We clean settling tanks and lined culverts for water companies, and today divers or a drained tank do the work. We want a remote-controlled tracked dredging robot that removes the sludge under water.

1. Volume is 30 a year. Aim for a build cost of 50,000 euros each.
2. It goes in on one hook through a hatch 2.25 m by 0.75 m; the hoist lifts 550 kg. In any working position it stays under 0.85 m high.
3. It works on flat tank floors and in round culverts of 1.8 to 2.0 m diameter. On culvert linings, keep average ground pressure below 15 kPa. It drives at 8 m/min or more and climbs 15 degrees.
4. It works 10 m deep, at 0 to 45 °C, in grit.
5. It loosens packed sludge from the floor up to 0.6 m, at least 0.5 m ahead of its tracks. Over that range the working end withstands a level 3 kN push from straight ahead.
6. It delivers 60 m³/h at 16 m total head, with stones up to 20 mm, into our lay-flat hose of 70 mm bore.
7. Our shore unit supplies oil at 160 bar and 90 l/min through 3/4 inch quick couplings, with a separate unpressurised 3/8 inch drain. The tether carries 24 V at 3 A, RS-485 and a video pair.
8. The operator must see the working end and look at least 80 degrees to each side. Dirt on the view must be removable from the remote.
9. If the 24 V is cut, everything stops and nothing raised drops.
10. Blockages are cleared, and tracks changed, on site with hand tools.
11. We are steel fabricators and machinists. There is no money for press dies or moulds, and our foundry pours no white iron.

## Design

**What the tank and the culvert ask**

The hoist allows 550 kg. I design for a hook load of 4,500 N, which is 459 kg. On a 15 degree ramp the tracks share 4,500 × sin 15° = 1,165 N. That is little, so grip and grit will size the tracks more than climbing does.

The hard cases are the 3 kN push on a head far in front of the body, a stone caught in a belt, and 20 mm solids passing every bend. The shore unit offers 24 kW of oil but only 72 W of electricity. All heavy drives are therefore hydraulic, and the 24 V runs valves, camera and lamp.

**Tracks that lean to fit the pipe**

Upright belts suit a flat floor. In a 1.9 m culvert, though, the wall rises about 53 mm across a 200 mm belt, so an upright belt would ride on one edge and mark the lining. I lean both tracks 15 degrees, outer edge up. The wall's slope under the belt's middle is 15.7 degrees in a 1.8 m pipe and 14.1 in a 2.0 m pipe, so the belts lie nearly flat in both. On the steeper slope each belt presses with 4,500 / (2 × cos 15.7°) = 2,340 N, which on 200 × 908 mm is 12.9 kPa.

The price is paid on flat floors, where the robot stands on the belts' inner edges, 294 mm apart.

**Driving without a gearbox**

A bought 315 cm³ orbital motor drives each sprocket directly. It gives 500 N m at 13 rpm. Nine teeth of 79 mm pitch make that 9.2 m/min. The ramp needs 1,165 / 2 × 0.113 = 66 N m a side. Leaving out the gearbox also serves the cost aim.

Two motors 208 mm long cannot lie end to end between the belts. Each sits in a welded bell that reaches into its sprocket, and this puts the sprocket's middle over the motor's own bearings. They are rated at 20 kN.

The sprocket is a cage of laser-cut discs and nine tubular pins, open so that mud falls out. The belt is a bought steel-corded one.

**A stone in the belt**

A rigid idler would pass a stone's full wedge force into belt and bearings. The idler fork therefore pushes through a die spring. Fitted 11 mm short at 565 N/mm, it starts at 6.2 kN; 10 mm further it reaches 11.9 kN. When the tracks slip in reverse at a friction of 0.9, the idler sees 2 × 0.9 × 2.25 = 4.1 kN, so the spring stays still in ordinary driving.

A grease jack of 25 mm tensions the belt. At 11.9 kN on 491 mm² the grease stands at 242 bar, and its riser is rated at 600. Letting the grease out frees 41 mm for a belt change.

**Why the pump travels with the robot**

A pump ashore would have to suck the slurry through the hose, and a lay-flat hose collapses under suction. The pump therefore sits in the body and pushes.

The pump is lowered in between side plates that stand 300 mm apart. A slow 250 mm impeller needs about 125 + 23 + 9 = 157 mm on each side of its shaft, which is too much. I use 170 mm at 2,200 rpm, with a tip speed of 19.6 m/s. The water power is 2.6 kW. Even at 40% efficiency that takes 28 N m, against the gear motor's 55 at 160 bar, or 41 with the return at 40.

Casing and impeller have spiral shapes that justify patterns at 30 a year. Without white iron, they are sand-cast in 42CrMo4 and hardened. Replaceable 450 HB wear plates face the impeller on both sides. The bearing housing is the only other casting.

**A cutter that does not block its own tube**

A cutter motor beside the 152 mm tube would reach 76 + 88 = 164 mm from the axis, beyond the spikes' 150 mm, and would foul the cut. It lies inside the tube on three fins instead. HDPE fairings keep the ring around motor and spindle even; slurry runs there at over 2 m/s through a gap of 21 mm.

The hub is also the strainer, with eight slots 20 mm wide. No passage behind them is narrower. Sixteen screwed spikes stand on a turned ring behind a guard.

With the head on the floor, a level 3 kN push on the guard's lower edge has 2,800 N along the tube and 1,075 N across it. At the front bearing, 106 mm behind, it bends the 35 mm shaft with 2,800 × 0.139 + 1,075 × 0.106 = 503 N m. That is 120 MPa there, and about 135 at the key seat, against a yield of some 650 in tempered 42CrMo4 of this thickness. Fatigue at the key seat's notch must still be worked out. The motor gives 200 N m at 50 rpm.

**The boom, and no slewing**

A slewing boom would sweep wider, but it adds a second joint for the suction hose to cross. I keep one tilt axis, from 30 degrees down to 15 up, and let the tracks sweep it.

Two cylinders pull the boom up. With the head on the floor, at 21 degrees down, their lever is 90 mm. A 3 kN push at the guard's lowest edge needs 1,360 N m, and the boom's weight adds about 300. Bore 32 with rod 16 would hold 1,740 N m against these 1,660, which is too thin a margin. I use bore 40 and rod 20. Each gives 942 mm² × 16 MPa = 15.1 kN, and together they hold 2,710 N m. Fully lowered into a sump, their lever is 81 mm and they hold 2,440 N m, where the same push and the weight need about 1,660 + 300 = 1,960.

The 16 mm pins bear this. At the frame's lugs, held over some 45 mm, a pin bends with 15,100 × (45 − 12.5) / 4 = 123 N m, or about 310 MPa in tempered 42CrMo4 that yields at some 750. Its grease hole is not yet checked for fatigue. The boom's ears have 2 × 7.5 × 25 = 375 mm² beside their bushes, which makes 40 MPa in S355.

**Body and shop**

The frame is one weldment, mostly of laser-cut plate, with 25 mm S355 side plates. Flat plate needs no tooling and serves the cost aim. Pivot bores are reamed in line after welding. Where grit meets seals, collars are stainless. Boom pins are hard-chromed and run in greased bronze bushes.

**Seeing the cut**

The camera head pans 90 degrees each way on a worm gearmotor, with a pin in an arc slot as the stop. Lens and lamp look 20 degrees down behind level windows, and a wiper clears the lens's window.

**Oil, wires and hoses**

The pump takes 58 l/min, the tracks 8, the cutter 6 and the boom about 2, so some 74 of the 90 available. Five valve sections sit aboard, so only pressure, return and drain go ashore. Steel pipes carry the large flows.

The cutter's hoses are clamped inside the right side plate, and their slack hangs between the belts. The suction hose is one piece that bends across the boom's pivot.

**Putting it together and getting back in**

The frame is welded, reamed and painted. Then come pump, bridge, valve bank and deck. Track units are built on the bench and bolted on from outside, followed by boom, tool and camera. One end bolt releases the cutter head. Twelve M6 screws open the pump in place, once its hose is off.

**Check against the brief**

- Cost: not costed; parts and hours must be priced before release. Direct drive, bought belts, flat plate and only three castings serve it.
- Hatch: met, 2.00 m at the boom's longest, 2.02 m when hanging 20 degrees nose down, and 0.68 m wide, in 2.25 by 0.75.
- Height: met, 0.75 m with the boom fully up, under 0.85.
- Mass: to be weighed; the hook load I design for is 459 kg, against the hoist's 550. The 1.6 t eye suits it. The robot should hang less than 20 degrees nose down, to be tested.
- Culvert pressure: met, 12.9 kPa on average; 15 would take 535 kg.
- Speed: met, 9.2 m/min against 8, with spare oil for leakage. Ramp: met on torque, 66 N m of 500; grip in sludge to be tested.
- Depth, temperature and grit: to be tested.
- Reach: met, about 630 mm ahead at floor level and 0.75 m high, against 500 and 0.6. Loosening packed sludge is to be tested.
- 3 kN push: to be tested. The shaft stays well below yield but its fatigue is open, and at floor level the cylinders hold 2,710 N m against about 1,660, but the welded head needs proving.
- Flow and head: to be tested.
- Stones: the slots are 20 mm, with no margin, and paint narrows them. Before release they must be cut slightly wider, to over 20 mm when painted but under the 21 mm gap behind them; then to be tested.
- Discharge hose: met, on a 70 mm pipe with a bead.
- Shore supply: met, about 74 l/min of 90 and 2.5 A of 3.
- View: met for angle, 90 degrees against 80, and for wiping. From floor to full height the head's middle lies 33 degrees down to level, inside the lens's field; what the yoke hides of it, and visibility in sludge, are to be tested.
- Loss of 24 V: missed on a ramp. The valves centre and holding valves lock the boom, but the tracks have no friction brake and orbital motors leak under load, so the robot may creep onto someone below it. Before release each sprocket must get a spring-applied lock that the track's own drive oil releases. A brake behind the motors has no room, as their inner ends nearly meet. Still to be worked out are the lock's place, how it grips a sprocket that may still be turning, and where its oil drains, since the return can stand at 40 bar and would hold a light spring open. The model does not have these locks.
- Site service: met by layout, with one bolt for the head, twelve for the pump, and 41 mm of slack where a belt needs 35; to be timed.
- Tooling: met, without dies or moulds. Foundry: open until it says whether it pours 42CrMo4.

Weak spots: on a flat floor the long, narrow stance makes the tracks slip in a turn, so it turns slowly. With 908 mm of belt on a 294 mm stance, the turning rate must be worked out before release, and the ground length cut if it is too slow for the work, but not below 780 mm, where the culvert pressure reaches 15 kPa. The tube has no hatch, so clearing it means taking the head off. Hardened steel is my substitute for white iron in the pump, and its wear life is unproven until a long run in grit, due before release.

design.py (build123d, millimetres) builds the pieces and their assembly, and ends with product, the parts list, where each made piece names the folder of its shop programs. Its other words: bodies: what moves as one, the first standing still; joins: how the copies of a body hold; joints: a tree, each at 0 in the pose drawn; stops: copies that meet at the end of a range; loops: pins that close a linkage; couples: gears, screws, belts and cables; springs: their two ends; cables: drawn only; order: each copy with the way it comes from, and how far; show: about six seconds of the product at work; bends: pressed aside as the other moves; digs: goes into the ground; yearly: how many are made in a year; spec: the ratings, loads, sizes and flows of such a product; drives: what moves each axis; tools: tool points with their payload. Part 1 of 5:

FILE: design.py
"""Tracked dredging robot: splayed rubber tracks, a tilting suction boom with a spiked cutter, a slurry pump and a panning camera."""

import math

from build123d import *


# x runs aft, z up; the left side is -y. Each pair of pieces is listed left, then right.
SIDES = (-1, 1)
TIGHT = 0.007  # a side, where a bearing ring is pressed in: k5 on a shaft, N7 in a bore
CUP = 0.025  # a side, for the cup of a tapered roller bearing: R7
EDGE_BREAK = 0.3  # on cut edges that a hand meets, before painting
PLUG_D = 10  # taper plugs DIN 906, M10 x 1, close the oil rooms, which are three quarters full, so that warm oil can swell; each place is (radius, z, wall)
ROLLER_PLUG, IDLER_PLUG, CUTTER_PLUG, SEAL_PLUG, BARREL_PLUG = (24, 0, 6.5), (34, 0, 9.5), (32.5, 380, 8), (66, 90, 21), (62, 230, 15)

# ---- Frame
FRONT, BOTTOM, WALL = -162, 359, 6
SIDE_Y, THICK = 150, 25
SHOULDER_Y, SHOULDER_LOW, SHOULDER_R, COVER_T = 249, 367, 12, 5
SHOULDER_W = SHOULDER_Y - WALL - SIDE_Y - THICK
NOSE_TOP, NOSE_R, NOSE_REAR = 479, 24, -72
SLOT_Y = (184, 214)
NOTCH_Y, NOTCH_TOP, NOTCH_R, NOTCH_REAR = 52, 526, 14, -18
STEP_Y, STEP_TOP, STEP_R = 96, 566, 16
POST_TOP = 593
SHOULDER_LINE = [(NOSE_REAR, 541, 12), (25, 541, 30), (70, 574, 50), (165, 574, 50), (283, 545)]
STERN_LINE = [(345, 541), (380, 518), (873, 574), (912, 539, 40), (929, 488, 150), (921, 430, 150), (897, 379), (897, BOTTOM)]
WINDOWS = [
    [(440, 413, 12), (572, 413, 12), (572, 517, 14), (440, 501, 12)],
    [(637, 413, 8), (703, 413, 8), (703, 531, 8), (637, 524, 8)],
    [(790, 427, 8), (836, 431, 8), (900, 516, 8), (882, 548, 8), (812, 542, 8), (790, 475, 20)],
]
PUMP_WINDOW = [(72, 398, 15), (364, 398, 30), (364, 526, 36), (285, 526), (215, 536), (72, 536, 15)]
NOSE_WINDOW, HOSE_NOTCH = [(-52, 398, 15), (42, 398, 15), (42, 512, 15), (-52, 512, 15)], (9, 518, 40)  # the notch: aft to, down to, width
LUG, LUG_R, LUG_D = (-100, 573), 24, 16
FLOOR_T, FLOOR_X = 8, (192, 890)
ANCHOR_X, ANCHOR_T, DRAIN_AT = 870, 10, (-126, 20)
CLAMP_AT, CLAMP_TILT, CLAMP_POST = (-60, 380), 30, (25, 70)  # the cutter's hoses are held here, so that their slack hangs between the belts
TWIN_CLAMP, CLAMP_PITCH, CLAMP_COVER = (30, 36, 27), 20, (30, 34, 3)  # DIN 3015-3, group 1
CROSS_T = 15
BRIDGE_X, BRIDGE_LEN, BRIDGE_TOP, BRIDGE_T = 357, 119, 580, 12
BRIDGE_BOLTS, BRIDGE_SHIM = [(395, 403), (395, 438)], 1.5
EYE_BOSS_H = 18

# ---- Deck, oil couplings and junction box
DECK_Z, DECK_TOP, DECK_X = 527, 586, (510, 785)
DECK_SCREWS = [(x, side * 139) for side in SIDES for x in (560, 770)]
CLEAT_T = 15
BLOCK_X, BLOCK_LEN, BLOCK_Y, BLOCK_W = 575, 180, 100, 84
BLOCK_SCREWS = [(x, y) for x in (30, 165) for y in (-30, 30)]
OIL_Z, OIL_PORT, BLOCK_DIMPLE = 29, 70, (163, 42)
PORT_D, PORT_SEAT, PORT_DEPTH, PORT_ANGLE = 27, 29.4, 3.1, 15  # ISO 6149-1, M27 x 2, with the cone for an O-ring 23.6 x 2.9
BOX_X, BOX_SIZE, BOX_H, BOX_WALL, BOX_FLOOR, LID_T = 637, 108, 36, 8, 11, 6
LID_SCREWS = [(x, y) for x in (-48, 48) for y in (-48, 48)]
BOX_SCREWS = [(0, -50), (0, 50)]
BOARD_SIZE, BOARD_T, BOARD_SCREWS = (74, 84), 1.6, [(x, y) for x in (-30, 30) for y in (-35, 35)]
GLAND_Z, GLAND_Y = 25, 20
BANK_X, BANK_SIZE = 685, (120, 252, 118)  # so far aft that the pump's motor can be drawn off its coupling
BANK_SCREWS = [(BANK_X + x, y) for x in (20, 100) for y in (-110, 110)]
FITTINGS = {12: (18, 22, 15, 22, 15, 32), 18: (22, 32, 17, 30, 24, 40), 20: (PORT_D, 36, 21, 42, 24, 48)}  # ISO 8434-1, by pipe: stud, nut, grip, a union's length, an elbow's height and reach
PUMP_PIPE, PUMP_BEND, PUMP_PORT, PUMP_PIPE_DROP = (18, 1.5), (30, 36), (42, 54), 40  # the port: from the motor's axis and from its face
FEED_PIPE, FEED_BEND, FEED_PORT = (20, 2), (60, 40), (95, 30)  # the port: in the bank's top

# ---- Track unit: x from the idler's axis, s outward from the belt's middle, t up
SPLAY, IDLER_X, TRACK_Y = 15, -10, 202
PITCH, LINKS, TEETH = 79, 32, 9
WHEELBASE = PITCH * (LINKS - TEETH) / 2
BELT_W, WHEEL_R, BELT_R, TREAD_R = 200, 106, 138, 160
LUG_FLANK = [(4, 84), (15, 99), (17, 109)]  # half width and radius: relieved, so that a pin under load rolls in and out freely
GUIDE_S = (62, 84)
TRACK_Z = TREAD_R * math.cos(math.radians(SPLAY)) + BELT_W / 2 * math.sin(math.radians(SPLAY))
BEAM_S, BEAM_T, BEAM_R, BEAM_TOP, BEAM_X = 68, 5, 12.5, 50, (145, 795)
BEAM_IN = BEAM_S - BEAM_T
ROLLER_R, ROLLER_S, ROLLER_SEAT, ROLLER_RIM, ROLLER_DISH = 47, 58, 26, (17, 6), 9
ROLLER_WAIST, ROLLER_NECK, ROLLER_RIB = 27, 22, 10  # a radius and two half widths
ROLLER_T = ROLLER_R - WHEEL_R
ROLLERS = [184 + 121 * k for k in range(5)]
ROLLER_END = BEAM_IN - 0.5  # the stack slides in with play, and its bolts draw the legs home
PADS, PAD_T, PAD_BOLTS = (350, 600), 15, [(-35, 28), (35, -5)]
TIES = [(pad + x, t) for pad in PADS for x, t in PAD_BOLTS]
SLIDE_X, SLIDE_BAR, SLIDE_RAMP, SLIDE_R = (368, 640), (50, 6), 60, 40  # under the top run
GUARD_S, GUARD_T, GUARD_R, GUARD_END = 94, 8, 66, 958
GUARD_BOLTS = [(sum(ROLLERS[:2]) / 2, -45), (487, -20), (670, 26)]  # the first passes under the recoil spring
FORK_S, FORK_T, FORK_H, FORK_X, CROWN_T = BEAM_IN - 0.5, 8, 35, 112, 20
FORK_IN = FORK_S - FORK_T
RETREAT, TAKE_UP, AXLE_BLOCK = 41, 12, (32, 24, 6)  # a row of lugs passes the idler once that is 35 back
LEDGE_X, LEDGE_LEN, LEDGE_H = (-28, 30), 170, 12  # where the lower and the upper ledges begin
SPRING_SIZE, SPRING_FITTED, RECOIL = (63, 38, 127), 116, 10  # ISO 10243, extra heavy: the idler gives way when a stone runs in
SPRING_X, JACK_COLLAR, JACK_NECK = FORK_X + CROWN_T, 8, 8
PLUNGER_D, PLUNGER_IN, PLUNGER_FOOT, GREASE_WAY = 25, 35, 22, 14
SPRING_SEAT = SPRING_X + SPRING_FITTED
JACK_MOUTH = SPRING_SEAT + JACK_COLLAR + JACK_NECK
PLUNGER_TIP = JACK_MOUTH - PLUNGER_IN
BACKUP_RING = (20.15, 24.95, 1.4)  # bore, outside, thickness: keeps the plunger's O-ring out of the gap
JACK_D, JACK_X, GREASE_AT = 35, 359, (348, 80)  # the grease valve looks out over the guard
DISC_T, IDLER_S, IDLER_SEAT, IDLER_PCR, IDLER_SPOKES = 12, 41, 26, 45, 5
SPROCKET_S, PIN_R, PIN_D, SPROCKET_PCR = 43, 96, 20, 42
MOTOR_S, MOTOR_PLATE_T, BEAM_WEBS = -BEAM_S - THICK, 20, (712, 778)
SAE_A, SAE_SHAFT, SAE_KEY = (82.55, 106.4), 19.05, 4.76  # SAE J744: pilot and bolt circle of flange 82, shaft 19-1
TRAVEL_FACE, TRAVEL_LEN, TRAVEL_BODY, TRAVEL_SHAFT = 21, 208, (104, 130), (32, 67)  # the body across flats and corners
BELL_D, BELL_WALL, BELL_RING, BELL_PCR, MOTOR_FLANGE_T = 152, 4, (146, 15), 64, 18
SPROCKET_HUB, DRIVE_SEAL = (55, 11), (55, 72, 8)
SKID_AT, SKID_SIZE, SKID_ANGLE = (-66, -60), (170, 72, 6), 30

# ---- Boom: u aft along the tube from the yoke's face, w up; the tool's pieces have z = -u
BOOM_ANGLE, YOKE = 21, (-379, 313)
PIVOT, PIVOT_R, EAR, EAR_R = (276, 47), 23, (97, 125), 18
PIVOT_D, BUSH_D, EYE_BUSH_D, BUSH_SEALS, KEEPER_BOLTS = 20, 25, 21, (2.5, THICK - 2.5), [(27, -4), (27, -30)]
RAM_BORE, RAM_ROD, RAM_STROKE, RAM_CLOSED = 40, 20, 82, 190
RAM_CAP, RAM_PISTON, RAM_GLAND, RAM_CLEVIS = 19, 24, 33, 30  # what each takes of the closed length
RAM_PORTS = (22, 42, 24)  # their face from the pin, its angle under the axis, their pitch
CHEEK_Y, YOKE_HALF, YOKE_T, YOKE_DEPTH = 199, 89, 10, 40
CHEEK_IN = CHEEK_Y - THICK / 2
HOSE_OD, HOSE_ID, HOSE_BEND = 74, 65, 200
SPIGOT_BORE, BEAD_D, SPIGOT_FLANGE, SPIGOT_PCR = 57, 68, 5, 39.5
OIL_PIPE, OIL_PCR, OIL_ANGLES, OIL_HOLE = (12, 2), 59, (240, 120), 26  # in the lee of two fins
CUTTER_MOTOR_LEN, CUTTER_MOTOR_R, CUTTER_PORT, SPINDLE_R, FUNNEL = 150, 44, 131, 32.5, (56, 102)  # the funnel's cone: from, to
YOKE_RING_R, YOKE_RING_T, YOKE_RING_EDGE, FLANGE_T = 105, 24, 5, 12
REGISTER_D, REGISTER_LEN = 150, 7
TUBE_D, TUBE_WALL, TUBE_START, TUBE_END = 152, 4, YOKE_RING_T + FLANGE_T, 446
TUBE_SEAM = 303  # a butt weld, ground flush, so that the fins are welded at an open end
TUBE_BORE = TUBE_D - 2 * TUBE_WALL
FLANGE_PCR, FLANGE_ANGLES = 91, (43, 68, 112, 137, 223, 248, 292, 317)
SUPPORT_Z, SUPPORT_T, SUPPORT_R, SUPPORT_PILOT, FIN_T = 266, 24, 51, 54.9, 10
SQUARE_MOUNT = (44.45, 82.55)  # pilot and circle of four M10, as on orbital motors with a square flange
CUTTER_SEATS, CUTTER_BEARING, CUTTER_NOSE = (353, 393), (35, 55, 14), 417
CUTTER_PLUG_ANGLE = 60  # midway between two fins, where a key reaches the plug once the motor has closed the oil room
SOLIDS, INLETS, INLET_R, INLET_ARC = 20, 8, 62, 13  # slots in the hub: no passage behind them is narrower
RING_Z, RING_T, RING_R, RING_FACE_R, RING_BORE_R, RING_CONE = 431, 44, 136, 112, 88, 15
SPIKES, SPIKE_LEN, SPIKE_D, SPIKE_THREAD, SPIKE_STUD, SPIKE_FLATS = 8, 42, 17, 14, 17, 14
RING_GROOVE, RING_RECESS, RING_BOSS = (6, 4), 7, (26, 20)
HEAD_Z, HEAD_T, HEAD_PCR, HEAD_SCREWS = RING_Z + RING_T / 2, 10, 100, 12
SPOKES, SPOKE_D, SPOKE_TURN, SPOKE_RISE, SPOKE_OUT = 6, 20, 52, 35, 21
HUB_END, HUB_R, HUB_T = 468, 80, 20
GUARD_RING_D, GUARD_RING_BORE, GUARD_RING_T = 278, 208, 8
CUTTER_KEYS = ((329.5, 12.5, 8, 4), (443, 17.5, 10, 5))  # DIN 6885: middle, shaft radius, width, depth
KEY_LEN, COUPLING_LEN, SHIM_T = 32, 70, 0.5

# ---- Pump: z aft along the shaft, x toward the robot's right, y up
PUMP_X, PUMP_Z = 90, 468
VOLUTE_R, VOLUTE_STEP, CUTWATER_R, THROAT_R, OUTLET, CASING_WALL = 108, 3, 4, 30, (-133, 21), 9  # 22 clear of the impeller at the cutwater, and wider from there on
CASING_FRONT, CHAMBER_FRONT, CHAMBER, CASING_BACK, OUTLET_END, OUTLET_BORE = -8, 9, 70, 82, 111, 58
EYE_D, COVER_R, COVER_PCR, CASING_SEAL = 172, 106, 97, (122, 2)
COVER_SHIM, PUMP_COVER_T, LINER_PCR, VANE_GAP = 1.5, 8, 68, 1
IMPELLER_R, VANES, VANE_TIP, SHROUD, IMPELLER_HUB = 85, 4, 9.5, (50, 58), (34, 74)
BACK_LINER, BACK_PCR, BACK_BOSS_R = (60, 72), 77.5, 86
SEAL_PCR, SEAL_FLANGE, FLANGE_R, PUMP_PCR = 53, (114, 138), 92, 81
OIL_ROOM = (45, 85, 112)  # round the mechanical seal: radius, from, to
BARREL_END, BARREL_FLANGE_T, RIBS, BARREL_PCR, BARREL_SEAL = 330, 16, 12, 52.5, (77.4, 1.5)
PUMP_SEATS, FLOAT = (148, 291, 308), 0.3  # the front bearing floats so far each way
ADAPTER_RING, ADAPTER_END = 348, 416
PUMP_KEYS = ((55, 12.5, 8, 4), (360, SAE_SHAFT / 2, SAE_KEY, 2.7))
FOOT_BOLT, FOOT_T, BRACKET_T = (36, 55), 8, 10
PIPE_D, PIPE_WALL, PIPE_BEND, PIPE_START, PIPE_END = 70, 4, 75, 203, 535
PIPE_SOCKET, LEAD_IN, LEAD_IN_ANGLE, LEAD_IN_R = 20, 4, 15, 0.5  # the lead-in for the pipe's O-ring is to ISO 3601-2, with both edges rounded
DRAFT = 1.5

# ---- Camera head: z up from the underside of its chassis
CAMERA_X, BASE_T, BASE_EDGE, NECK_H = -72, 6, 3, 37
CAMERA_Z = NOTCH_TOP + BASE_T + NECK_H + 2
BASE_SCREWS, NECK_PCR = [(x, y) for x in (-36, 36) for y in (-35, 35)], 18
HOOD_X, HOOD_Y, HOOD_TOP, CHASSIS_T = 88, 74, 75, 6
HOOD_SCREWS = [(x, y) for x in (-38.5, 38.5) for y in (-31.5, 31.5)]
POD_Z, POD_SIZE, EYE_OUT, BEZEL_D = 39, (86, 48, 60), 25.5, 40
POD_CABLE, POD_SCREW, POD_DOT, BEZEL_RIM = -10, 13, (5, -24), 1.5
WIPER_AT, WIPER_LEN, WIPER_OFFSET, WIPER_LIFT, WIPER_T, WIPER_RANGE = (-9, -21), 45, 6.4, 3.5, 3, 90
WIPER_MOTOR, WIPER_TAB = (12, 45), -12
SEAT_DEPTH, POD_DEPTH, POD_BORE, MODULE_SCREW, BEZEL_THREAD = 28, 42, 10, 13, 7
WINDOW_DEPTH, WINDOW_STEP = 9, 1.5  # the window's back lies so deep, and its step there is the inner wall of the O-ring's groove
AIM, WEDGE_D, WEDGE_T, WEDGE_SCREW = 20, 33, 7, (11, 6)  # lens and lamp look so many degrees down, at the cut
PAN_SEATS, PAN_TEETH, PINION_TEETH, PINION_ANGLE, BACKLASH = (7, 14), 34, 14, 30, 0.15
PAN_RANGE, PAN_STOP, PILOT_Z = 90, 21, 15
PAN_BORE, PAN_GEAR_Z, BRACKET_Z, POSTS = 32 - 2 * TIGHT, 24, 43, [(0, -26), (0, 26)]
HEAD_BOARD_X, HEAD_BOARD, HEAD_BOARD_POSTS = -22, (28, 52), [(0, -22), (0, 22)]
GEARMOTOR_SCREWS = [(-8, -13), (8, -13)]


def polar(r, angle):
    return r * math.cos(math.radians(angle)), r * math.sin(math.radians(angle))


def circle_of(r, count, start=0):
    return [polar(r, start + 360 * k / count) for k in range(count)]


def on_boom(u, w):
    """x and z of a point of the boom."""
    c, s = polar(1, BOOM_ANGLE)
    return YOKE[0] + u * c - w * s, YOKE[1] + u * s + w * c


PIVOT_XZ, EAR_XZ = on_boom(*PIVOT), on_boom(*EAR)
CYLINDER_LEN = math.dist(LUG, EAR_XZ)
PINION_AT = polar((PAN_TEETH + PINION_TEETH) / 2 + 0.1, PINION_ANGLE)
ALL_POSTS = POSTS + [(HEAD_BOARD_X + x, y) for x, y in HEAD_BOARD_POSTS]
SPIKE_LEAN = math.degrees(math.atan2(RING_CONE, RING_R - RING_FACE_R))
SPOKE_LEAN = math.degrees(math.atan2(SPOKE_OUT, SPOKE_RISE))
FLANGE_BOLTS = [polar(FLANGE_PCR, a) for a in FLANGE_ANGLES]
COVER_BOLTS, BACK_BOLTS, SPIGOT_SCREWS = circle_of(COVER_PCR, 12), [polar(BACK_PCR, a) for a in (30, 140, 210, 330)], circle_of(SPIGOT_PCR, 3, 30)
OIL_HOLES = [polar(OIL_PCR, a)[::-1] for a in OIL_ANGLES]
CUTTER_PORTS = [Rot(0, 0, a) * Pos(CUTTER_MOTOR_R, 0, -CUTTER_PORT) * Rot(0, 90, 0) for a in OIL_ANGLES]  # in their units; z looks out of a port, and x along its pipe
PUMP_PORTS = [Rot(0, 0, 90 - 90 * side) * Pos(PUMP_PORT[0], 0, -PUMP_PORT[1]) * Rot(0, 90, side * PUMP_BEND[0]) for side in SIDES]
BANK_PORTS = [Pos(0, side * (PUMP_PORT[0] + FITTINGS[18][4]), PUMP_Z - PUMP_PIPE_DROP - BOTTOM - FLOOR_T) * Rot(0, -90, 0) for side in SIDES]
FEED_PORTS = [Pos(FEED_PORT[0], side * FEED_PORT[1], BANK_SIZE[2]) * Rot(0, 0, 180 - side * FEED_BEND[0]) for side in SIDES]
CASING_EARS = [polar(129, 45), polar(135, -125)]  # to clamp and lift it by
FOOT_HOLES = [polar(PUMP_PCR, a) for a in (240, 300)]
MOTOR_BOLTS, CUTTER_BOLTS = circle_of(SAE_A[1] / 2, 4, 45), circle_of(SQUARE_MOUNT[1] / 2, 4, 45)
BELL_SCREWS = circle_of(BELL_PCR, 4, -10) + circle_of(BELL_PCR, 4, 10)
FOOT_X = (PUMP_X + SEAL_FLANGE[0] - FOOT_T, PUMP_X + ADAPTER_RING)
PIPE_Y, PIPE_Z = OUTLET[0] - 2 * PIPE_BEND, PUMP_Z + OUTLET[1]
PIPE_MOUTH = PIPE_D + 2 * LEAD_IN * math.tan(math.radians(LEAD_IN_ANGLE))


# ================================================================ Sketch helpers
def outline(points):
    """A face from corners (x, y) or (x, y, radius)."""
    if sum(a[0] * b[1] - b[0] * a[1] for a, b in zip(points, points[1:] + points[:1])) < 0:
        points = points[::-1]
    corners = []
    for before, here, after in zip(points[-1:] + points[:-1], points, points[1:] + points[:1]):
        p, r = Vector(*here[:2]), here[2] if len(here) > 2 else 0
        a, b = (Vector(*before[:2]) - p).normalized(), (Vector(*after[:2]) - p).normalized()
        half = math.radians(a.get_angle(b)) / 2
        corners.append([p + a * (r / math.tan(half)), p + (a + b).normalized() * (r / math.sin(half) - r), p + b * (r / math.tan(half))] if r else [p])
    edges = []
    for corner, following in zip(corners, corners[1:] + corners[:1]):
        if len(corner) == 3:
            edges.append(Edge.make_three_point_arc(*corner))
        if (corner[-1] - following[0]).length > 1e-6:
            edges.append(Edge.make_line(corner[-1], following[0]))
    return Face(Wire(edges))


def folded(line, t):
    """The section of a folded sheet: one face follows the line (x, y, radius), the other lies t to its right."""
    ways = [(Vector(*b[:2]) - Vector(*a[:2])).normalized() for a, b in zip(line, line[1:])]
    back = []
    for here, a, b in zip(line, ways[:1] + ways, ways + ways[-1:]):
        p = Vector(*here[:2]) + Vector(a.Y + b.Y, -a.X - b.X) * (t / (1 + a.dot(b)))
        back.append((p.X, p.Y, here[2] + math.copysign(t, a.cross(b).Z)) if len(here) > 2 else (p.X, p.Y))
    return outline(line + back[::-1])


def turned(points):
    """A half section about z from corners (r, z) or (r, z, chamfer)."""
    corners = []
    for before, here, after in zip(points[-1:] + points[:-1], points, points[1:] + points[:1]):
        p = Vector(*here[:2])
        corners += [p + (Vector(*q[:2]) - p).normalized() * here[2] for q in (before, after)] if len(here) > 2 else [p]
    return Face(Wire.make_polygon([(p.X, 0, p.Y) for p in corners]))


def both_ways(half):
    """Corners of a shape that is symmetric about its second coordinate's zero."""
    return half + [(p[0], -p[1], *p[2:]) for p in half[::-1]]


def left_and_right(half):
    return half + [(-p[0], *p[1:]) for p in half[::-1]]


UP, DOWN = (Align.CENTER, Align.CENTER, Align.MIN), (Align.CENTER, Align.CENTER, Align.MAX)


def holes(face, points, d, depth, sink=0):
    """Holes into a face (a plane, or the height of one that looks up), countersunk to sink."""
    plane = face if isinstance(face, Plane) else Plane.XY.offset(face)
    with Locations(*[plane.location * Pos(*p) for p in points]):
        Cylinder(d / 2, depth, align=DOWN, mode=Mode.SUBTRACT)
        if sink:
            Cone(d / 2, sink / 2, (sink - d) / 2, align=DOWN, mode=Mode.SUBTRACT)


def under(z):
    """A face that looks down; x stays, y is turned round."""
    return Plane((0, 0, z), (1, 0, 0), (0, 0, -1))


def keyway(bore, width, depth, z0, z1):
    """A keyway to DIN 6885 in a hub, toward +x."""
    with Locations((0, 0, z0)):
        Box(bore / 2 + depth, width, z1 - z0, align=(Align.MIN, Align.CENTER, Align.MIN), mode=Mode.SUBTRACT)


def key_seats(keys):
    """Tight seats (P9) for parallel keys in a shaft, toward +x."""
    for z, r, width, depth in keys:
        with BuildSketch(Plane((r - depth, 0, z), (0, 0, 1), (1, 0, 0))) as seat:
            SlotOverall(KEY_LEN, width - 0.03)
        extrude(seat.sketch, amount=5, mode=Mode.SUBTRACT)


def ring_groove(r, z, cord, backing=0):
    """Corners, with z rising, of a groove in a shaft that squeezes an O-ring by a fifth; z is the ring's middle, and a back-up ring lies under it."""
    half = round(0.67 * cord, 2)
    return [(r, z - half - backing), (r - 0.8 * cord, z - half - backing), (r - 0.8 * cord, z + half), (r, z + half)]


def grown(corners, by):
    """A rounded rectangle about the origin, larger all round."""
    return [(x + by * math.copysign(1, x), y + by * math.copysign(1, y), r + by) for x, y, r in corners]


def face_groove(cord):
    """Width and depth of a groove in a face that squeezes an O-ring by a quarter."""
    return 1.4 * cord, 0.75 * cord


def rim_groove(face, way, cord):
    """Such a groove along a rounded rectangle."""
    width, depth = face_groove(cord)
    extrude(face * (outline(grown(way, width / 2)) - outline(grown(way, -width / 2))), amount=depth, dir=-face.z_dir, mode=Mode.SUBTRACT)


def radial(plug, angle=0, sunk=0):
    """The mouth of an oil plug's hole, with z outward."""
    return Rot(0, 0, angle) * Pos(plug[0] - sunk, 0, plug[1]) * Rot(0, 90, 0)


def oil_ways(plug, *angles):
    for angle in angles:
        holes(Plane(radial(plug, angle, -1)), [(0, 0)], PLUG_D, plug[2] + 2.5)


def sleeve(outside, bore, length):
    with BuildPart() as part:
        Cylinder(outside / 2, length, align=UP)
        holes(length, [(0, 0)], bore, length)
    return part.part


def plate(corners, t):
    with BuildPart() as part:
        extrude(outline(corners), amount=t)
    return part.part


def rectangle(x0, x1, y0, y1, r=0):
    return [(x0, y0, r), (x1, y0, r), (x1, y1, r), (x0, y1, r)]


# ================================================================ Frame: one weldment. Upright plates are drawn in x and z
def make_side_plate():
    with BuildPart() as part:
        with BuildSketch():
            nose = [(FRONT + WALL, BOTTOM), (FRONT + WALL, NOSE_TOP - WALL, NOSE_R - WALL), (NOSE_REAR, NOSE_TOP - WALL)]
            add(outline(nose + SHOULDER_LINE + STERN_LINE))
            for window in (*WINDOWS, PUMP_WINDOW, NOSE_WINDOW):
                add(outline(window), mode=Mode.SUBTRACT)
        extrude(amount=THICK)
        holes(THICK, [PIVOT_XZ], PIVOT_D, THICK)
        holes(THICK, [(PIVOT_XZ[0] + x, PIVOT_XZ[1] + z) for x, z in KEEPER_BOLTS], 8, THICK)  # M8 for the keeper
        holes(THICK, BRIDGE_BOLTS, 13, THICK)
    return part.part


TABS = [(0, NOTCH_Y, NOTCH_TOP, NOTCH_R, NOTCH_REAR), (NOTCH_Y + WALL, STEP_Y, STEP_TOP, STEP_R, NOSE_REAR),
        (STEP_Y + WALL, SIDE_Y - WALL, POST_TOP, NOSE_R, NOSE_REAR), (SIDE_Y, SLOT_Y[0], NOSE_TOP, NOSE_R, NOSE_REAR)]
SLITS = [(NOTCH_Y, NOTCH_TOP - NOTCH_R - 4), (STEP_Y, STEP_TOP - STEP_R - 4), (SIDE_Y - WALL, NOSE_TOP - NOSE_R - 4)]


def make_bulkhead():
    """The stepped front plate: seven tabs folded aft, with slits between them for the tower's walls."""
    with BuildPart() as part:
        for y0, y1, top, r, rear in TABS:
            extrude(Plane.XZ.offset(-y0) * folded([(0, BOTTOM), (0, top, r), (rear - FRONT, top)], WALL), amount=y1 - y0, dir=(0, 1, 0))
        for y, top in SLITS:
            extrude(Plane.YZ * outline(rectangle(y, y + WALL, BOTTOM, top)), amount=WALL)
        mirror(about=Plane.XZ)
        window = left_and_right([(46, 375, 14), (46, 405, 6), (88, 405, 24), (88, 471, 18), (46, 471, 6), (46, 501, 14)])  # clears the hose over the boom's whole range
        extrude(Plane.YZ * outline(window), amount=WALL, mode=Mode.SUBTRACT)
        holes(NOTCH_TOP, [(CAMERA_X - FRONT + x, y) for x, y in BASE_SCREWS], 6, WALL)  # M6
        holes(NOTCH_TOP, [(CAMERA_X - FRONT + 6, 0)], 26, WALL)
    return part.part


def make_notch_wall():
    low = SLITS[0][1]
    return plate([(FRONT, low), (NOTCH_REAR, low), (NOTCH_REAR, NOTCH_TOP), (NOSE_REAR, NOTCH_TOP), (NOSE_REAR, STEP_TOP), (FRONT, STEP_TOP, STEP_R)], WALL)


def make_step_wall():
    low = SLITS[1][1]
    return plate([(FRONT, low), (NOSE_REAR, low), (NOSE_REAR, POST_TOP), (FRONT, POST_TOP, NOSE_R)], WALL)


def make_tower_wall():
    toe, low = SLITS[2][1], NOSE_TOP - 11
    with BuildPart() as part:
        extrude(outline([(FRONT, toe), (FRONT + WALL, toe), (FRONT + 14, low), (NOSE_REAR, low), (NOSE_REAR, POST_TOP), (FRONT, POST_TOP, NOSE_R)]), amount=WALL)
        holes(WALL, [LUG], LUG_D + 3, WALL)  # the reamer runs out here
    return part.part


def make_tower_back():
    y0 = NOTCH_Y + WALL
    return plate([(y0, NOSE_TOP + 4), (SIDE_Y, NOSE_TOP + 4), (SIDE_Y, POST_TOP - 2), (STEP_Y, POST_TOP - 2), (STEP_Y, STEP_TOP - 2), (y0, STEP_TOP - 2)], WALL)


def pivot_block(side):
    """The nose's outer corner, with the seat of the boom's pin; drawn about that pin, its outer face up."""
    x, z = PIVOT_XZ
    t = SHOULDER_Y - SLOT_Y[1]
    corners = [(FRONT - x, BOTTOM + 4 - z, 14), (NOSE_REAR - x, BOTTOM + 4 - z), (NOSE_REAR - x, NOSE_TOP - z), (FRONT - x, NOSE_TOP - z, NOSE_R)]
    with BuildPart() as part:
        extrude(outline(corners), amount=t)
        fillet(part.faces().sort_by(Axis.Z)[-1].edges().sort_by(Axis.X)[:-1], SHOULDER_R)
        holes(t, [(0, 0)], PIVOT_D, t)  # through, for the reamer; a flush cap closes it
        if side > 0:
            mirror(about=Plane.XZ, mode=Mode.REPLACE)
    return part.part


def make_left_pivot_block():
    return pivot_block(-1)


def make_right_pivot_block():
    return pivot_block(1)


def make_slot_cover():
    return plate(rectangle(-118, NOSE_REAR, 0, SLOT_Y[1] - SLOT_Y[0]), WALL)


LUG_TANGENT, LUG_HEEL = (LUG[0] + polar(LUG_R, 65)[0], LUG[1] + polar(LUG_R, 65)[1]), (LUG[0] + 10, LUG[1] - 20)


def shoulder_wall(side):
    """Its outer face is up; its foot is folded under, as the shoulder's floor."""
    x, z, end, knee = PIPE_START + PIPE_BEND, PIPE_Z, SHOULDER_LINE[-1][0], SHOULDER_LOW + 2 * SHOULDER_R
    with BuildPart() as part:
        with BuildSketch():
            notch = [(end, z + 40), (x - 46, z + 40, 12), (x - 46, z - 40, 12), (end + 6, z - 40), (end + 6, knee), (NOSE_REAR, knee)]
            add(outline([(NOSE_REAR, LUG[1] - 38), LUG_HEEL, LUG_TANGENT, SHOULDER_LINE[1][:2], *SHOULDER_LINE[2:], *notch]))
            with Locations(LUG):
                Circle(LUG_R)
        extrude(amount=WALL)
        extrude(Plane.YZ.offset(NOSE_REAR) * folded([(SHOULDER_LOW, -SHOULDER_W), (SHOULDER_LOW, WALL, SHOULDER_R), (knee, WALL)], WALL), amount=end + 6 - NOSE_REAR)
        holes(Plane.XZ.offset(-SHOULDER_LOW), [(x, -0.6 * SHOULDER_W) for x in (-20, 45, 110, 175, 240)], 32, WALL)  # mud leaves by these
        holes(WALL, [LUG], LUG_D, WALL)
        if side > 0:
            mirror(about=Plane.XZ, mode=Mode.REPLACE)
    return part.part


def make_left_shoulder_wall():
    return shoulder_wall(-1)


def make_right_shoulder_wall():
    return shoulder_wall(1)


def make_lug_web():
    top = SHOULDER_LINE[0][1]
    with BuildPart() as part:
        with BuildSketch():
            add(outline([LUG_HEEL, (NOSE_REAR + 2, top), (14, top), (14, top + 5), LUG_TANGENT]))
            with Locations(LUG):
                Circle(LUG_R)
        extrude(amount=THICK)
        holes(THICK, [LUG], LUG_D, THICK)
    return part.part


LUG_BOSS_LEN = SLOT_Y[0] - SIDE_Y - 1


def make_lug_boss():
    with BuildPart() as part:
        revolve(turned([(LUG_D / 2, 0), (LUG_R, 0), (LUG_R, LUG_BOSS_LEN, 1), (LUG_D / 2, LUG_BOSS_LEN)]), Axis.Z)
        holes(Plane.YZ.offset(LUG_R), [(0, 22)], 6, LUG_R)  # M6
    return part.part


def make_shoulder_cover():
    with BuildPart() as part:
        extrude(folded([(NOSE_REAR, SHOULDER_LOW + SHOULDER_R), *SHOULDER_LINE], COVER_T), amount=SHOULDER_W)
        end, low, width = HOSE_NOTCH  # the cylinder's hoses pass it with their ends on, and swing in it
        extrude(Plane.XY.offset(SHOULDER_W / 2) * outline(rectangle(NOSE_REAR, end, low, POST_TOP)), amount=width / 2, both=True, mode=Mode.SUBTRACT)
    return part.part


FOOT_BOLTS = [(x + FOOT_BOLT[0], side * FOOT_BOLT[1]) for x in FOOT_X for side in SIDES]


def make_floor_plate():
    with BuildPart() as part:
        with BuildSketch():
            add(outline(rectangle(*FLOOR_X, -SIDE_Y, SIDE_Y)))
            for x0, x1, y in ((258, 322, 115), (358, 430, 115), (500, 572, 115), (610, 860, 85)):
                add(outline(rectangle(x0, x1, -y, y, 20)), mode=Mode.SUBTRACT)
        extrude(amount=FLOOR_T)
        holes(FLOOR_T, FOOT_BOLTS + BANK_SCREWS, 9, FLOOR_T)
    return part.part


def on_track(s, t):
    """y and z of a point of the right track unit."""
    c, n = polar(1, SPLAY)
    return TRACK_Y + s * c - t * n, TRACK_Z + s * n + t * c


def make_cross_member():
    """Each foot has a nose that rests on the track beam, so that the bolts only clamp."""
    s = -BEAM_S - PAD_T
    with BuildPart() as part:
        foot = [on_track(s, -18), on_track(s, BEAM_TOP), on_track(-42, BEAM_TOP), on_track(-42, BEAM_TOP + 11)]
        extrude(outline(left_and_right(foot + [(54, 228, 30), (50, 318, 20), (140, 346), (140, BOTTOM)])), amount=CROSS_T)
        holes(CROSS_T, [(0, 198), (0, 290)], 56, CROSS_T)
    return part.part


def make_foot_pad():
    with BuildPart() as part:
        extrude(outline(rectangle(-55, 55, -28, 46, 6)), amount=PAD_T)
        holes(PAD_T, PAD_BOLTS, 12, PAD_T)  # M12
    return part.part


def make_tether_anchor():
    with BuildPart() as part:
        with BuildSketch():
            add(outline(left_and_right([(SIDE_Y, 0), (SIDE_Y, 26), (50, 26, 20), (26, 62, 20)])))
            with Locations(DRAIN_AT):
                Circle(19)
        extrude(amount=ANCHOR_T)
        holes(ANCHOR_T, [(0, 34)], 26, ANCHOR_T)
        holes(ANCHOR_T, [DRAIN_AT], 16.5, ANCHOR_T)
    return part.part


def make_deck_cleat():
    with BuildPart() as part:
        Box(30, 2 * (SIDE_Y - DECK_SCREWS[-1][1]), CLEAT_T, align=UP)
        holes(CLEAT_T, [(0, 0)], 8, CLEAT_T)  # M8
    return part.part


def make_clamp_post():
    """Stands on the right side plate and carries the clamp of the cutter's hoses."""
    d, length = CLAMP_POST
    with BuildPart() as part:
        revolve(turned([(0, 0), (d / 2, 0), (d / 2, length, 1), (0, length)]), Axis.Z)
        holes(length, [(0, 0)], 6, 15)  # M6
    return part.part


def make_bridge():
    half = SIDE_Y - BRIDGE_SHIM
    with BuildPart() as part:
        extrude(folded(left_and_right([(-half, 385), (-half, 510, 24), (-101, BRIDGE_TOP, 24)]), BRIDGE_T), amount=BRIDGE_LEN)
        holes(Plane.ZX.offset(BRIDGE_TOP), [(BRIDGE_LEN / 2, 0)], 17, BRIDGE_T)
        holes(Plane.YZ.offset(half), [(z, x - BRIDGE_X) for x, z in BRIDGE_BOLTS], 12, 2 * half)  # M12
    return part.part


def make_bridge_shim():
    """Picked from 0.5 to 3 thick, to fill what bending and welding leave."""
    (x, low), (_, high) = BRIDGE_BOLTS
    with BuildPart() as part:
        extrude(outline(rectangle(x - 20, x + 20, low - 16, high + 55, 3)), amount=BRIDGE_SHIM)
        holes(BRIDGE_SHIM, BRIDGE_BOLTS, 14, BRIDGE_SHIM)
    return part.part


def make_eye_boss():
    """It stands aft of the centre of mass: on the hook the robot hangs nose down, by less than 20 degrees."""
    with BuildPart() as part:
        revolve(turned([(8, 0), (17, 0), (17, EYE_BOSS_H, 1), (8, EYE_BOSS_H)]), Axis.Z)  # M16
    return part.part


# ================================================================ Deck
BLOCK_BOLTS = [(BLOCK_X + x, side * BLOCK_Y + y) for side in SIDES for x, y in BLOCK_SCREWS]


def make_deck_plate():
    with BuildPart() as part:
        extrude(outline(both_ways([(DECK_X[0] + 22, 36, 5), (DECK_X[0], 36, 5), (DECK_X[0], 100, 5), (543, 100, 5), (543, SIDE_Y - 1, 5), (DECK_X[1], SIDE_Y - 1, 5), (DECK_X[1], 126, 5), (760, 126, 5)])), amount=WALL)
        holes(WALL, DECK_SCREWS + BLOCK_BOLTS, 9, WALL)
        holes(WALL, [(BOX_X + x, y) for x, y in BOX_SCREWS], 4.5, WALL)
        for side in SIDES:  # the elbows, tightened on the bench, drop through
            extrude(Pos(BLOCK_X + OIL_PORT, side * BLOCK_Y) * outline(rectangle(-22, 52, -21, 21, 6)), amount=WALL, mode=Mode.SUBTRACT)
    return part.part


ARCH_H = DECK_TOP - DECK_Z - WALL


def deck_arch(half, length, dimples):
    with BuildPart() as part:
        extrude(folded(left_and_right([(-half, 0), (-half, ARCH_H, 10)]), COVER_T), amount=length)
        holes(Plane.ZX.offset(ARCH_H), dimples, 7, COVER_T)
    return part.part


def make_front_arch():
    waist, sweep = 42, 114
    with BuildPart() as part:
        add(deck_arch(91, 72, [(30, -50), (30, 50)]))
        holes(Plane.ZX.offset(ARCH_H), [(waist + sweep, 0)], 2 * sweep, COVER_T)  # its hollow rear edge
    return part.part


def make_rear_arch():
    return deck_arch(BLOCK_Y - BLOCK_W / 2 - 1, 55, [(11, 0)])


BLOCK_H = ARCH_H + 1
PORT_FOOT = PORT_SEAT - 2 * PORT_DEPTH * math.tan(math.radians(PORT_ANGLE))


def oil_port(face, at, depth):
    holes(face, [at], PORT_D, depth)
    with Locations(face.location * Pos(*at)):
        Cone(PORT_FOOT / 2, PORT_SEAT / 2, PORT_DEPTH, align=DOWN, mode=Mode.SUBTRACT)


def make_coupling_block():
    """Leads the oil from a tether coupling down to the valve bank."""
    with BuildPart() as part:
        extrude(Plane.XZ * outline([(0, 0), (BLOCK_LEN, 0), (BLOCK_LEN, BLOCK_H), (0, BLOCK_H, 12)]), amount=BLOCK_W / 2, both=True)
        oil_port(Plane.YZ.offset(BLOCK_LEN), (0, OIL_Z), 26)
        holes(Plane.YZ.offset(BLOCK_LEN), [(0, OIL_Z)], 18, BLOCK_LEN - OIL_PORT)
        oil_port(under(0), (OIL_PORT, 0), 22)
        holes(under(0), [(OIL_PORT, 0)], 22, OIL_Z + 11)
        holes(under(0), BLOCK_SCREWS, 8, 18)  # M8
        for face in (Plane.XZ.offset(BLOCK_W / 2), Plane.XZ.offset(6 - BLOCK_W / 2)):
            holes(face, [BLOCK_DIMPLE], 12, 6)
    return part.part


def pipe_way(d, first, angle, second):
    """Start, corner and end of a pipe that leaves an elbow at the origin along x."""
    _, _, grip, _, _, reach = FITTINGS[d]
    return [Vector(reach - grip, 0), Vector(first, 0), Vector(first, 0) + polar(second, angle)]


PUMP_LEG, FEED_LEG = PUMP_PIPE_DROP / polar(1, PUMP_BEND[0])[1], (BLOCK_Y - FEED_PORT[1]) / polar(1, FEED_BEND[0])[1]
PUMP_WAY = pipe_way(18, PUMP_LEG, PUMP_BEND[0], BANK_X - FITTINGS[18][3] + FITTINGS[18][2] - PUMP_X - ADAPTER_END - PUMP_PORT[1] - polar(PUMP_LEG, PUMP_BEND[0])[0])

FEED_WAY = pipe_way(20, BANK_X + FEED_PORT[0] - BLOCK_X - OIL_PORT - polar(FEED_LEG, FEED_BEND[0])[0], FEED_BEND[0], FEED_LEG - FITTINGS[20][5] + FITTINGS[20][2])


def bent_pipe(size, corners, radius):
    d, wall = size
    with BuildPart() as part:
        with BuildLine() as way:
            FilletPolyline(*corners, radius=radius)
        with BuildSketch(Plane(way.line @ 0, z_dir=way.line % 0)):
            Circle(d / 2)
            Circle(d / 2 - wall, mode=Mode.SUBTRACT)
        sweep(path=way.line)
    return part.part


def make_feed_pipe():
    """From a coupling block to the valve bank."""
    return bent_pipe(FEED_PIPE, FEED_WAY, FEED_BEND[1])


def make_pump_pipe():
    """From the pump's motor to the valve bank: 58 l/min run at 5.5 m/s."""
    return bent_pipe(PUMP_PIPE, PUMP_WAY, PUMP_BEND[1])


BOX_POCKET = rectangle(-BOX_SIZE / 2 + BOX_WALL, BOX_SIZE / 2 - BOX_WALL, -BOX_SIZE / 2 + BOX_WALL, BOX_SIZE / 2 - BOX_WALL, 10)
BOX_RIM = rectangle(-BOX_SIZE / 2, BOX_SIZE / 2, -BOX_SIZE / 2, BOX_SIZE / 2, 5)
BOX_SEAL = (grown(BOX_POCKET, 2.5), 2)  # the O-ring's way, inside the screws, and its cord


def make_junction_box():
    with BuildPart() as part:
        extrude(outline(BOX_RIM), amount=BOX_H)
        extrude(Plane.XY.offset(BOX_FLOOR) * outline(BOX_POCKET), amount=BOX_H, mode=Mode.SUBTRACT)
        rim_groove(Plane.XY.offset(BOX_H), *BOX_SEAL)
        holes(BOX_H, LID_SCREWS, 4, 13)  # M4
        holes(under(0), BOX_SCREWS, 4, 11)  # M4
        holes(BOX_FLOOR, BOARD_SCREWS, 3, 8)  # M3, blind
        holes(Plane.YZ.offset(BOX_SIZE / 2), [(0, GLAND_Z)], 12, BOX_WALL)  # M12 x 1.5
        holes(Plane.ZY.offset(BOX_SIZE / 2), [(GLAND_Z, side * GLAND_Y) for side in SIDES], 12, BOX_WALL)  # M12 x 1.5
    return part.part


def make_box_lid():
    with BuildPart() as part:
        extrude(outline(BOX_RIM), amount=LID_T)
        holes(LID_T, LID_SCREWS, 4.5, LID_T)
    return part.part


def make_control_board():
    with BuildPart() as part:
        Box(*BOARD_SIZE, BOARD_T, align=UP)
        holes(BOARD_T, BOARD_SCREWS, 3.2, BOARD_T)
    return part.part


# ================================================================ Track unit. Round pieces have z = s
SPACERS = TIES + GUARD_BOLTS


def make_track_beam():
    """A channel, open below; its legs run forward as slides for the idler's axle."""
    leg = [(-45, -34, 20), (90, -34, 20), (135, -76, 20), (BEAM_X[1] - 75, -76, 20), (BEAM_X[1], -40, 10), (BEAM_X[1], BEAM_TOP), (BEAM_X[0], BEAM_TOP), (BEAM_X[0], 34, 3), (-45, 34, 20)]
    with BuildPart() as part:
        extrude(Plane.YZ.offset(-45) * folded(left_and_right([(-BEAM_S, -76), (-BEAM_S, BEAM_TOP, BEAM_R)]), BEAM_T), amount=BEAM_X[1] + 45)
        extrude(Plane.XZ * outline(leg), amount=BEAM_S, both=True, mode=Mode.INTERSECT)
        half, high = AXLE_BLOCK[0] / 2, AXLE_BLOCK[1] / 2 + 0.3
        extrude(Plane.XZ * outline(rectangle(-TAKE_UP - half, RETREAT + half, -high, high, 3)), amount=BEAM_S, both=True, mode=Mode.SUBTRACT)
        holes(Plane.XZ.offset(BEAM_S), [(x, ROLLER_T) for x in ROLLERS], 11, 2 * BEAM_S)
        holes(Plane.XZ.offset(BEAM_S), SPACERS, 13.5, 2 * BEAM_S)
        holes(BEAM_TOP, [(GREASE_AT[0], 0)], 22, BEAM_T)
        extrude(Plane.XY.offset(BEAM_TOP) * outline(rectangle(400, 550, -40, 40, 15)), amount=-BEAM_T, mode=Mode.SUBTRACT)
    return part.part


def make_beam_web():
    """Leads the belt's pull on the motor plate into both legs of the beam."""
    with BuildPart() as part:
        extrude(outline(left_and_right([(BEAM_IN, -32), (BEAM_IN, BEAM_TOP - BEAM_T, BEAM_R - BEAM_T + 1)])), amount=8)
        holes(8, [(-26, 6), (26, 6)], 36, 8)
    return part.part


def make_beam_spacer():
    return sleeve(20, 14, 2 * BEAM_IN)


SLIDE_RISE = WHEEL_R - 1 - BEAM_TOP - polar(SLIDE_BAR[1], SLIDE_RAMP)[0]
SLIDE_RUN = SLIDE_RISE / math.tan(math.radians(SLIDE_RAMP))
SLIDE_LINE = [(SLIDE_X[0], WHEEL_R - 1 - SLIDE_RISE), (SLIDE_X[0] + SLIDE_RUN, WHEEL_R - 1, SLIDE_R), (SLIDE_X[1] - SLIDE_RUN, WHEEL_R - 1, SLIDE_R), (SLIDE_X[1], WHEEL_R - 1 - SLIDE_RISE)]


def make_track_slide():
    """Carries the belt's top run between its rows of lugs, where these pass the cross members."""
    with BuildPart() as part:
        extrude(folded(SLIDE_LINE, SLIDE_BAR[1]), amount=SLIDE_BAR[0] / 2, both=True)
    return part.part


def make_jack_plate():
    with BuildPart() as part:
        extrude(outline(left_and_right([(BEAM_IN, -24), (BEAM_IN, BEAM_TOP - BEAM_R)])), amount=CROSS_T)
        holes(CROSS_T, [(0, 0)], 16, CROSS_T)  # in line with the axle
    return part.part


def make_jack_barrel():
    """Lies in the recoil spring, guides it and ends its stroke; a bolt through the fork's crown keeps the spring loaded. Here and on the plunger z is the track's x."""
    nose, back, floor = SPRING_X + RECOIL, SPRING_SEAT + JACK_COLLAR, PLUNGER_TIP - RETREAT - 2
    bore, guide, rim = PLUNGER_D / 2, SPRING_SIZE[1] / 2 - 0.3, SPRING_SIZE[0] / 2
    with BuildPart() as part:
        outer = [(0, nose), (guide, nose, 1), (guide, SPRING_SEAT), (rim, SPRING_SEAT, 0.5), (rim, back, 1), (JACK_D / 2, back), (JACK_D / 2, JACK_MOUTH, 1)]
        revolve(turned(outer + [(bore, JACK_MOUTH, 1.5), (bore, floor), (0, floor)]), Axis.Z)
        holes(under(nose), [(0, 0)], 12, 36)  # M12
    return part.part


PLUNGER_RING = PLUNGER_TIP + 6


def make_jack_plunger():
    """Stands in the jack plate; grease pumped through it drives the barrel forward and tensions the belt."""
    r, foot, end, backing = PLUNGER_D / 2 - 0.025, JACK_X - PLUNGER_FOOT, JACK_X + CROSS_T - 2, BACKUP_RING[2]
    with BuildPart() as part:
        stem = [(0, PLUNGER_TIP), (r, PLUNGER_TIP, 1), *ring_groove(r, PLUNGER_RING + backing, 3, backing), (r, foot)]
        revolve(turned(stem + [(JACK_D / 2, foot, 1), (JACK_D / 2, JACK_X, 0.5), (8.025, JACK_X), (8.025, end, 1), (0, end)]), Axis.Z)
        holes(under(PLUNGER_TIP), [(0, 0)], GREASE_WAY, GREASE_AT[0] + 6 - PLUNGER_TIP)
        oil_ways((JACK_D / 2, GREASE_AT[0], JACK_D / 2), 90)
    return part.part


LEDGE_W = 7


def make_fork_ledge():
    """One above and one below each of the fork's legs; they also stiffen the beam's legs against the idler's side load."""
    return plate(rectangle(0, LEDGE_LEN, -LEDGE_H / 2, LEDGE_H / 2), LEDGE_W)


CROWN_LOW = ROLLER_T + ROLLER_R + 2  # drawn back, the crown passes over the first roller


def make_fork_leg():
    half = FORK_H / 2
    with BuildPart() as part:
        extrude(outline([(-half, -half, 6), (FORK_X - 8, -half), (FORK_X, CROWN_LOW), (FORK_X, half), (-half, half, 6)]), amount=FORK_T)
        holes(FORK_T, [(0, 0)], 12.5, FORK_T)
    return part.part


def make_fork_crown():
    high = SPRING_SIZE[0] / 2
    with BuildPart() as part:
        extrude(outline(left_and_right([(14, -high, 6), (36, CROWN_LOW, 4), (FORK_S, CROWN_LOW), (FORK_S, FORK_H / 2), (FORK_IN, FORK_H / 2), (14, high, 6)])), amount=CROWN_T)
        holes(CROWN_T, [(0, 0)], 13, CROWN_T)
    return part.part


def make_axle_block():
    """Thicker than the beam's leg, so that the axle slides with its bolts tight."""
    length, height, t = AXLE_BLOCK
    with BuildPart() as part:
        extrude(outline(rectangle(-length / 2, length / 2, -height / 2, height / 2, 3)), amount=t)
        holes(t, [(0, 0)], 12.5, t)
    return part.part


def make_motor_spacer():
    return plate(rectangle(700, BEAM_X[1] - 8, -32, 32, 6), THICK)


def travel_section(play=0):
    """Across a travel motor: a square with rounded-off corners."""
    flats, corners = TRAVEL_BODY
    return Rectangle(flats + 2 * play, flats + 2 * play, mode=Mode.PRIVATE) & Circle(corners / 2 + play, mode=Mode.PRIVATE)


def make_motor_plate():
    r = BELL_D / 2 + 6
    with BuildPart() as part:
        with BuildSketch():
            add(outline(both_ways([(692 - WHEELBASE, 42, 8), (-140, 42, 60), polar(r, 108)])))
            Circle(r)
            add(travel_section(2), mode=Mode.SUBTRACT)
        extrude(amount=MOTOR_PLATE_T)
    return part.part


def make_motor_bell():
    """Takes the travel motor through the sprocket, whose load then stands on the motor's own bearings."""
    return sleeve(BELL_D, BELL_D - 2 * BELL_WALL, TRAVEL_FACE - BELL_RING[1] - MOTOR_S)


def make_bell_ring():
    d, t = BELL_RING
    with BuildPart() as part:
        with BuildSketch():
            Circle(d / 2)
            add(travel_section(1.5), mode=Mode.SUBTRACT)
        extrude(amount=t)
        holes(t, BELL_SCREWS, 8, t)  # M8
    return part.part


def make_motor_flange():
    """Its lip centres on the bell's ring; with it the motor is drawn out to the side."""
    lip, pilot, seat, t = BELL_RING[0] / 2 + 0.15, SAE_A[0] / 2, DRIVE_SEAL[1] / 2 - CUP, MOTOR_FLANGE_T
    with BuildPart() as part:
        outer = [(44, 0), (lip, 0), (lip, -4, 0.5), (BELL_D / 2 + 1, -4, 0.5), (BELL_D / 2 + 1, t, 2)]
        revolve(turned(outer + [(seat, t, 0.5), (seat, 7), (pilot, 7), (pilot, 1.5, 0.3), (44, 1.5)]), Axis.Z)  # with the seat of an O-ring 82 x 2
        holes(t, MOTOR_BOLTS, 13, t, sink=27)
        holes(t, BELL_SCREWS, 9, t, sink=18)
    return part.part


def make_motor_skid():
    """A ramp ahead of the travel motor: the robot rides over a brick instead of ramming it."""
    length, width, t = SKID_SIZE
    return plate(rectangle(-length, 0, -width / 2, width / 2), t)


def make_track_guard():
    with BuildPart() as part:
        with BuildSketch():
            add(outline(both_ways([(-GUARD_R, GUARD_R, GUARD_R), (GUARD_END, GUARD_R, 20)])))
            ribs = [x for x, _ in GUARD_BOLTS] + [GUARD_END + 5]
            for x0, x1 in zip(ribs, ribs[1:]):
                add(outline(rectangle(x0 + 25, x1 - 25, -34, 34, 20)), mode=Mode.SUBTRACT)  # under the panel
        extrude(amount=GUARD_T)
        holes(GUARD_T, [(0, 0)], 40, GUARD_T)
    return part.part


PANEL, PANEL_T, PANEL_EDGE = both_ways([(200, 44, 36), (GUARD_END - 6, 44, 12)]), 10, 6


def make_guard_panel():
    with BuildPart() as part:
        extrude(outline(PANEL), amount=PANEL_T)
        fillet(part.faces().sort_by(Axis.Z)[-1].edges(), PANEL_EDGE)
    return part.part


def make_guard_boss():
    with BuildPart() as part:
        revolve(turned([(6, 0), (15, 0, 1), (15, GUARD_S - BEAM_S), (6, GUARD_S - BEAM_S)]), Axis.Z)  # M12
    return part.part


def make_roller():
    """A spool on two bearings 6204, which run in oil between two cassette seals. Its neck clears the recoil spring, and a rib inside takes the plug."""
    with BuildPart() as part:
        back, dish, floor = ROLLER_S - ROLLER_RIM[0], ROLLER_R - ROLLER_RIM[1], ROLLER_S - ROLLER_DISH
        neck, rib = ROLLER_PLUG[0], ROLLER_PLUG[0] - ROLLER_PLUG[2]
        waist = [(neck, ROLLER_NECK), (ROLLER_WAIST, ROLLER_NECK), (ROLLER_WAIST, back)]
        outer = [(ROLLER_R, back), (ROLLER_R, ROLLER_S, 1.5), (dish, ROLLER_S), (dish - 2, floor), (23.5 - TIGHT, floor, 0.5), (23.5 - TIGHT, ROLLER_SEAT)]
        revolve(turned(both_ways(waist + outer + [(20.5, ROLLER_SEAT), (20.5, ROLLER_RIB), (rib, ROLLER_RIB)])), Axis.Z)
        oil_ways(ROLLER_PLUG, 0)
    return part.part


AXLE_RING = 50  # an O-ring under each collar


def dead_axle(d, middle, shoulder, end, thread, cord):
    r = d / 2 - 0.01
    with BuildPart() as part:
        revolve(turned(both_ways([(middle / 2, shoulder), (r, shoulder), *ring_groove(r, AXLE_RING, cord), (r, end, 0.8), (0, end)])), Axis.Z)
        holes(end, [(0, 0)], thread, 26)
        holes(under(-end), [(0, 0)], thread, 26)
    return part.part


def make_roller_axle():
    return dead_axle(20, 25, ROLLER_SEAT, ROLLER_END - 0.3, 10, 1.5)


def collar(outside, bore, length):
    with BuildPart() as part:
        revolve(turned([(bore / 2, 0, 0.5), (outside / 2, 0, 0.8), (outside / 2, length, 0.3), (bore / 2, length)]), Axis.Z)
    return part.part


def make_roller_collar():
    return collar(28, 20.05, ROLLER_END - ROLLER_SEAT - 14)
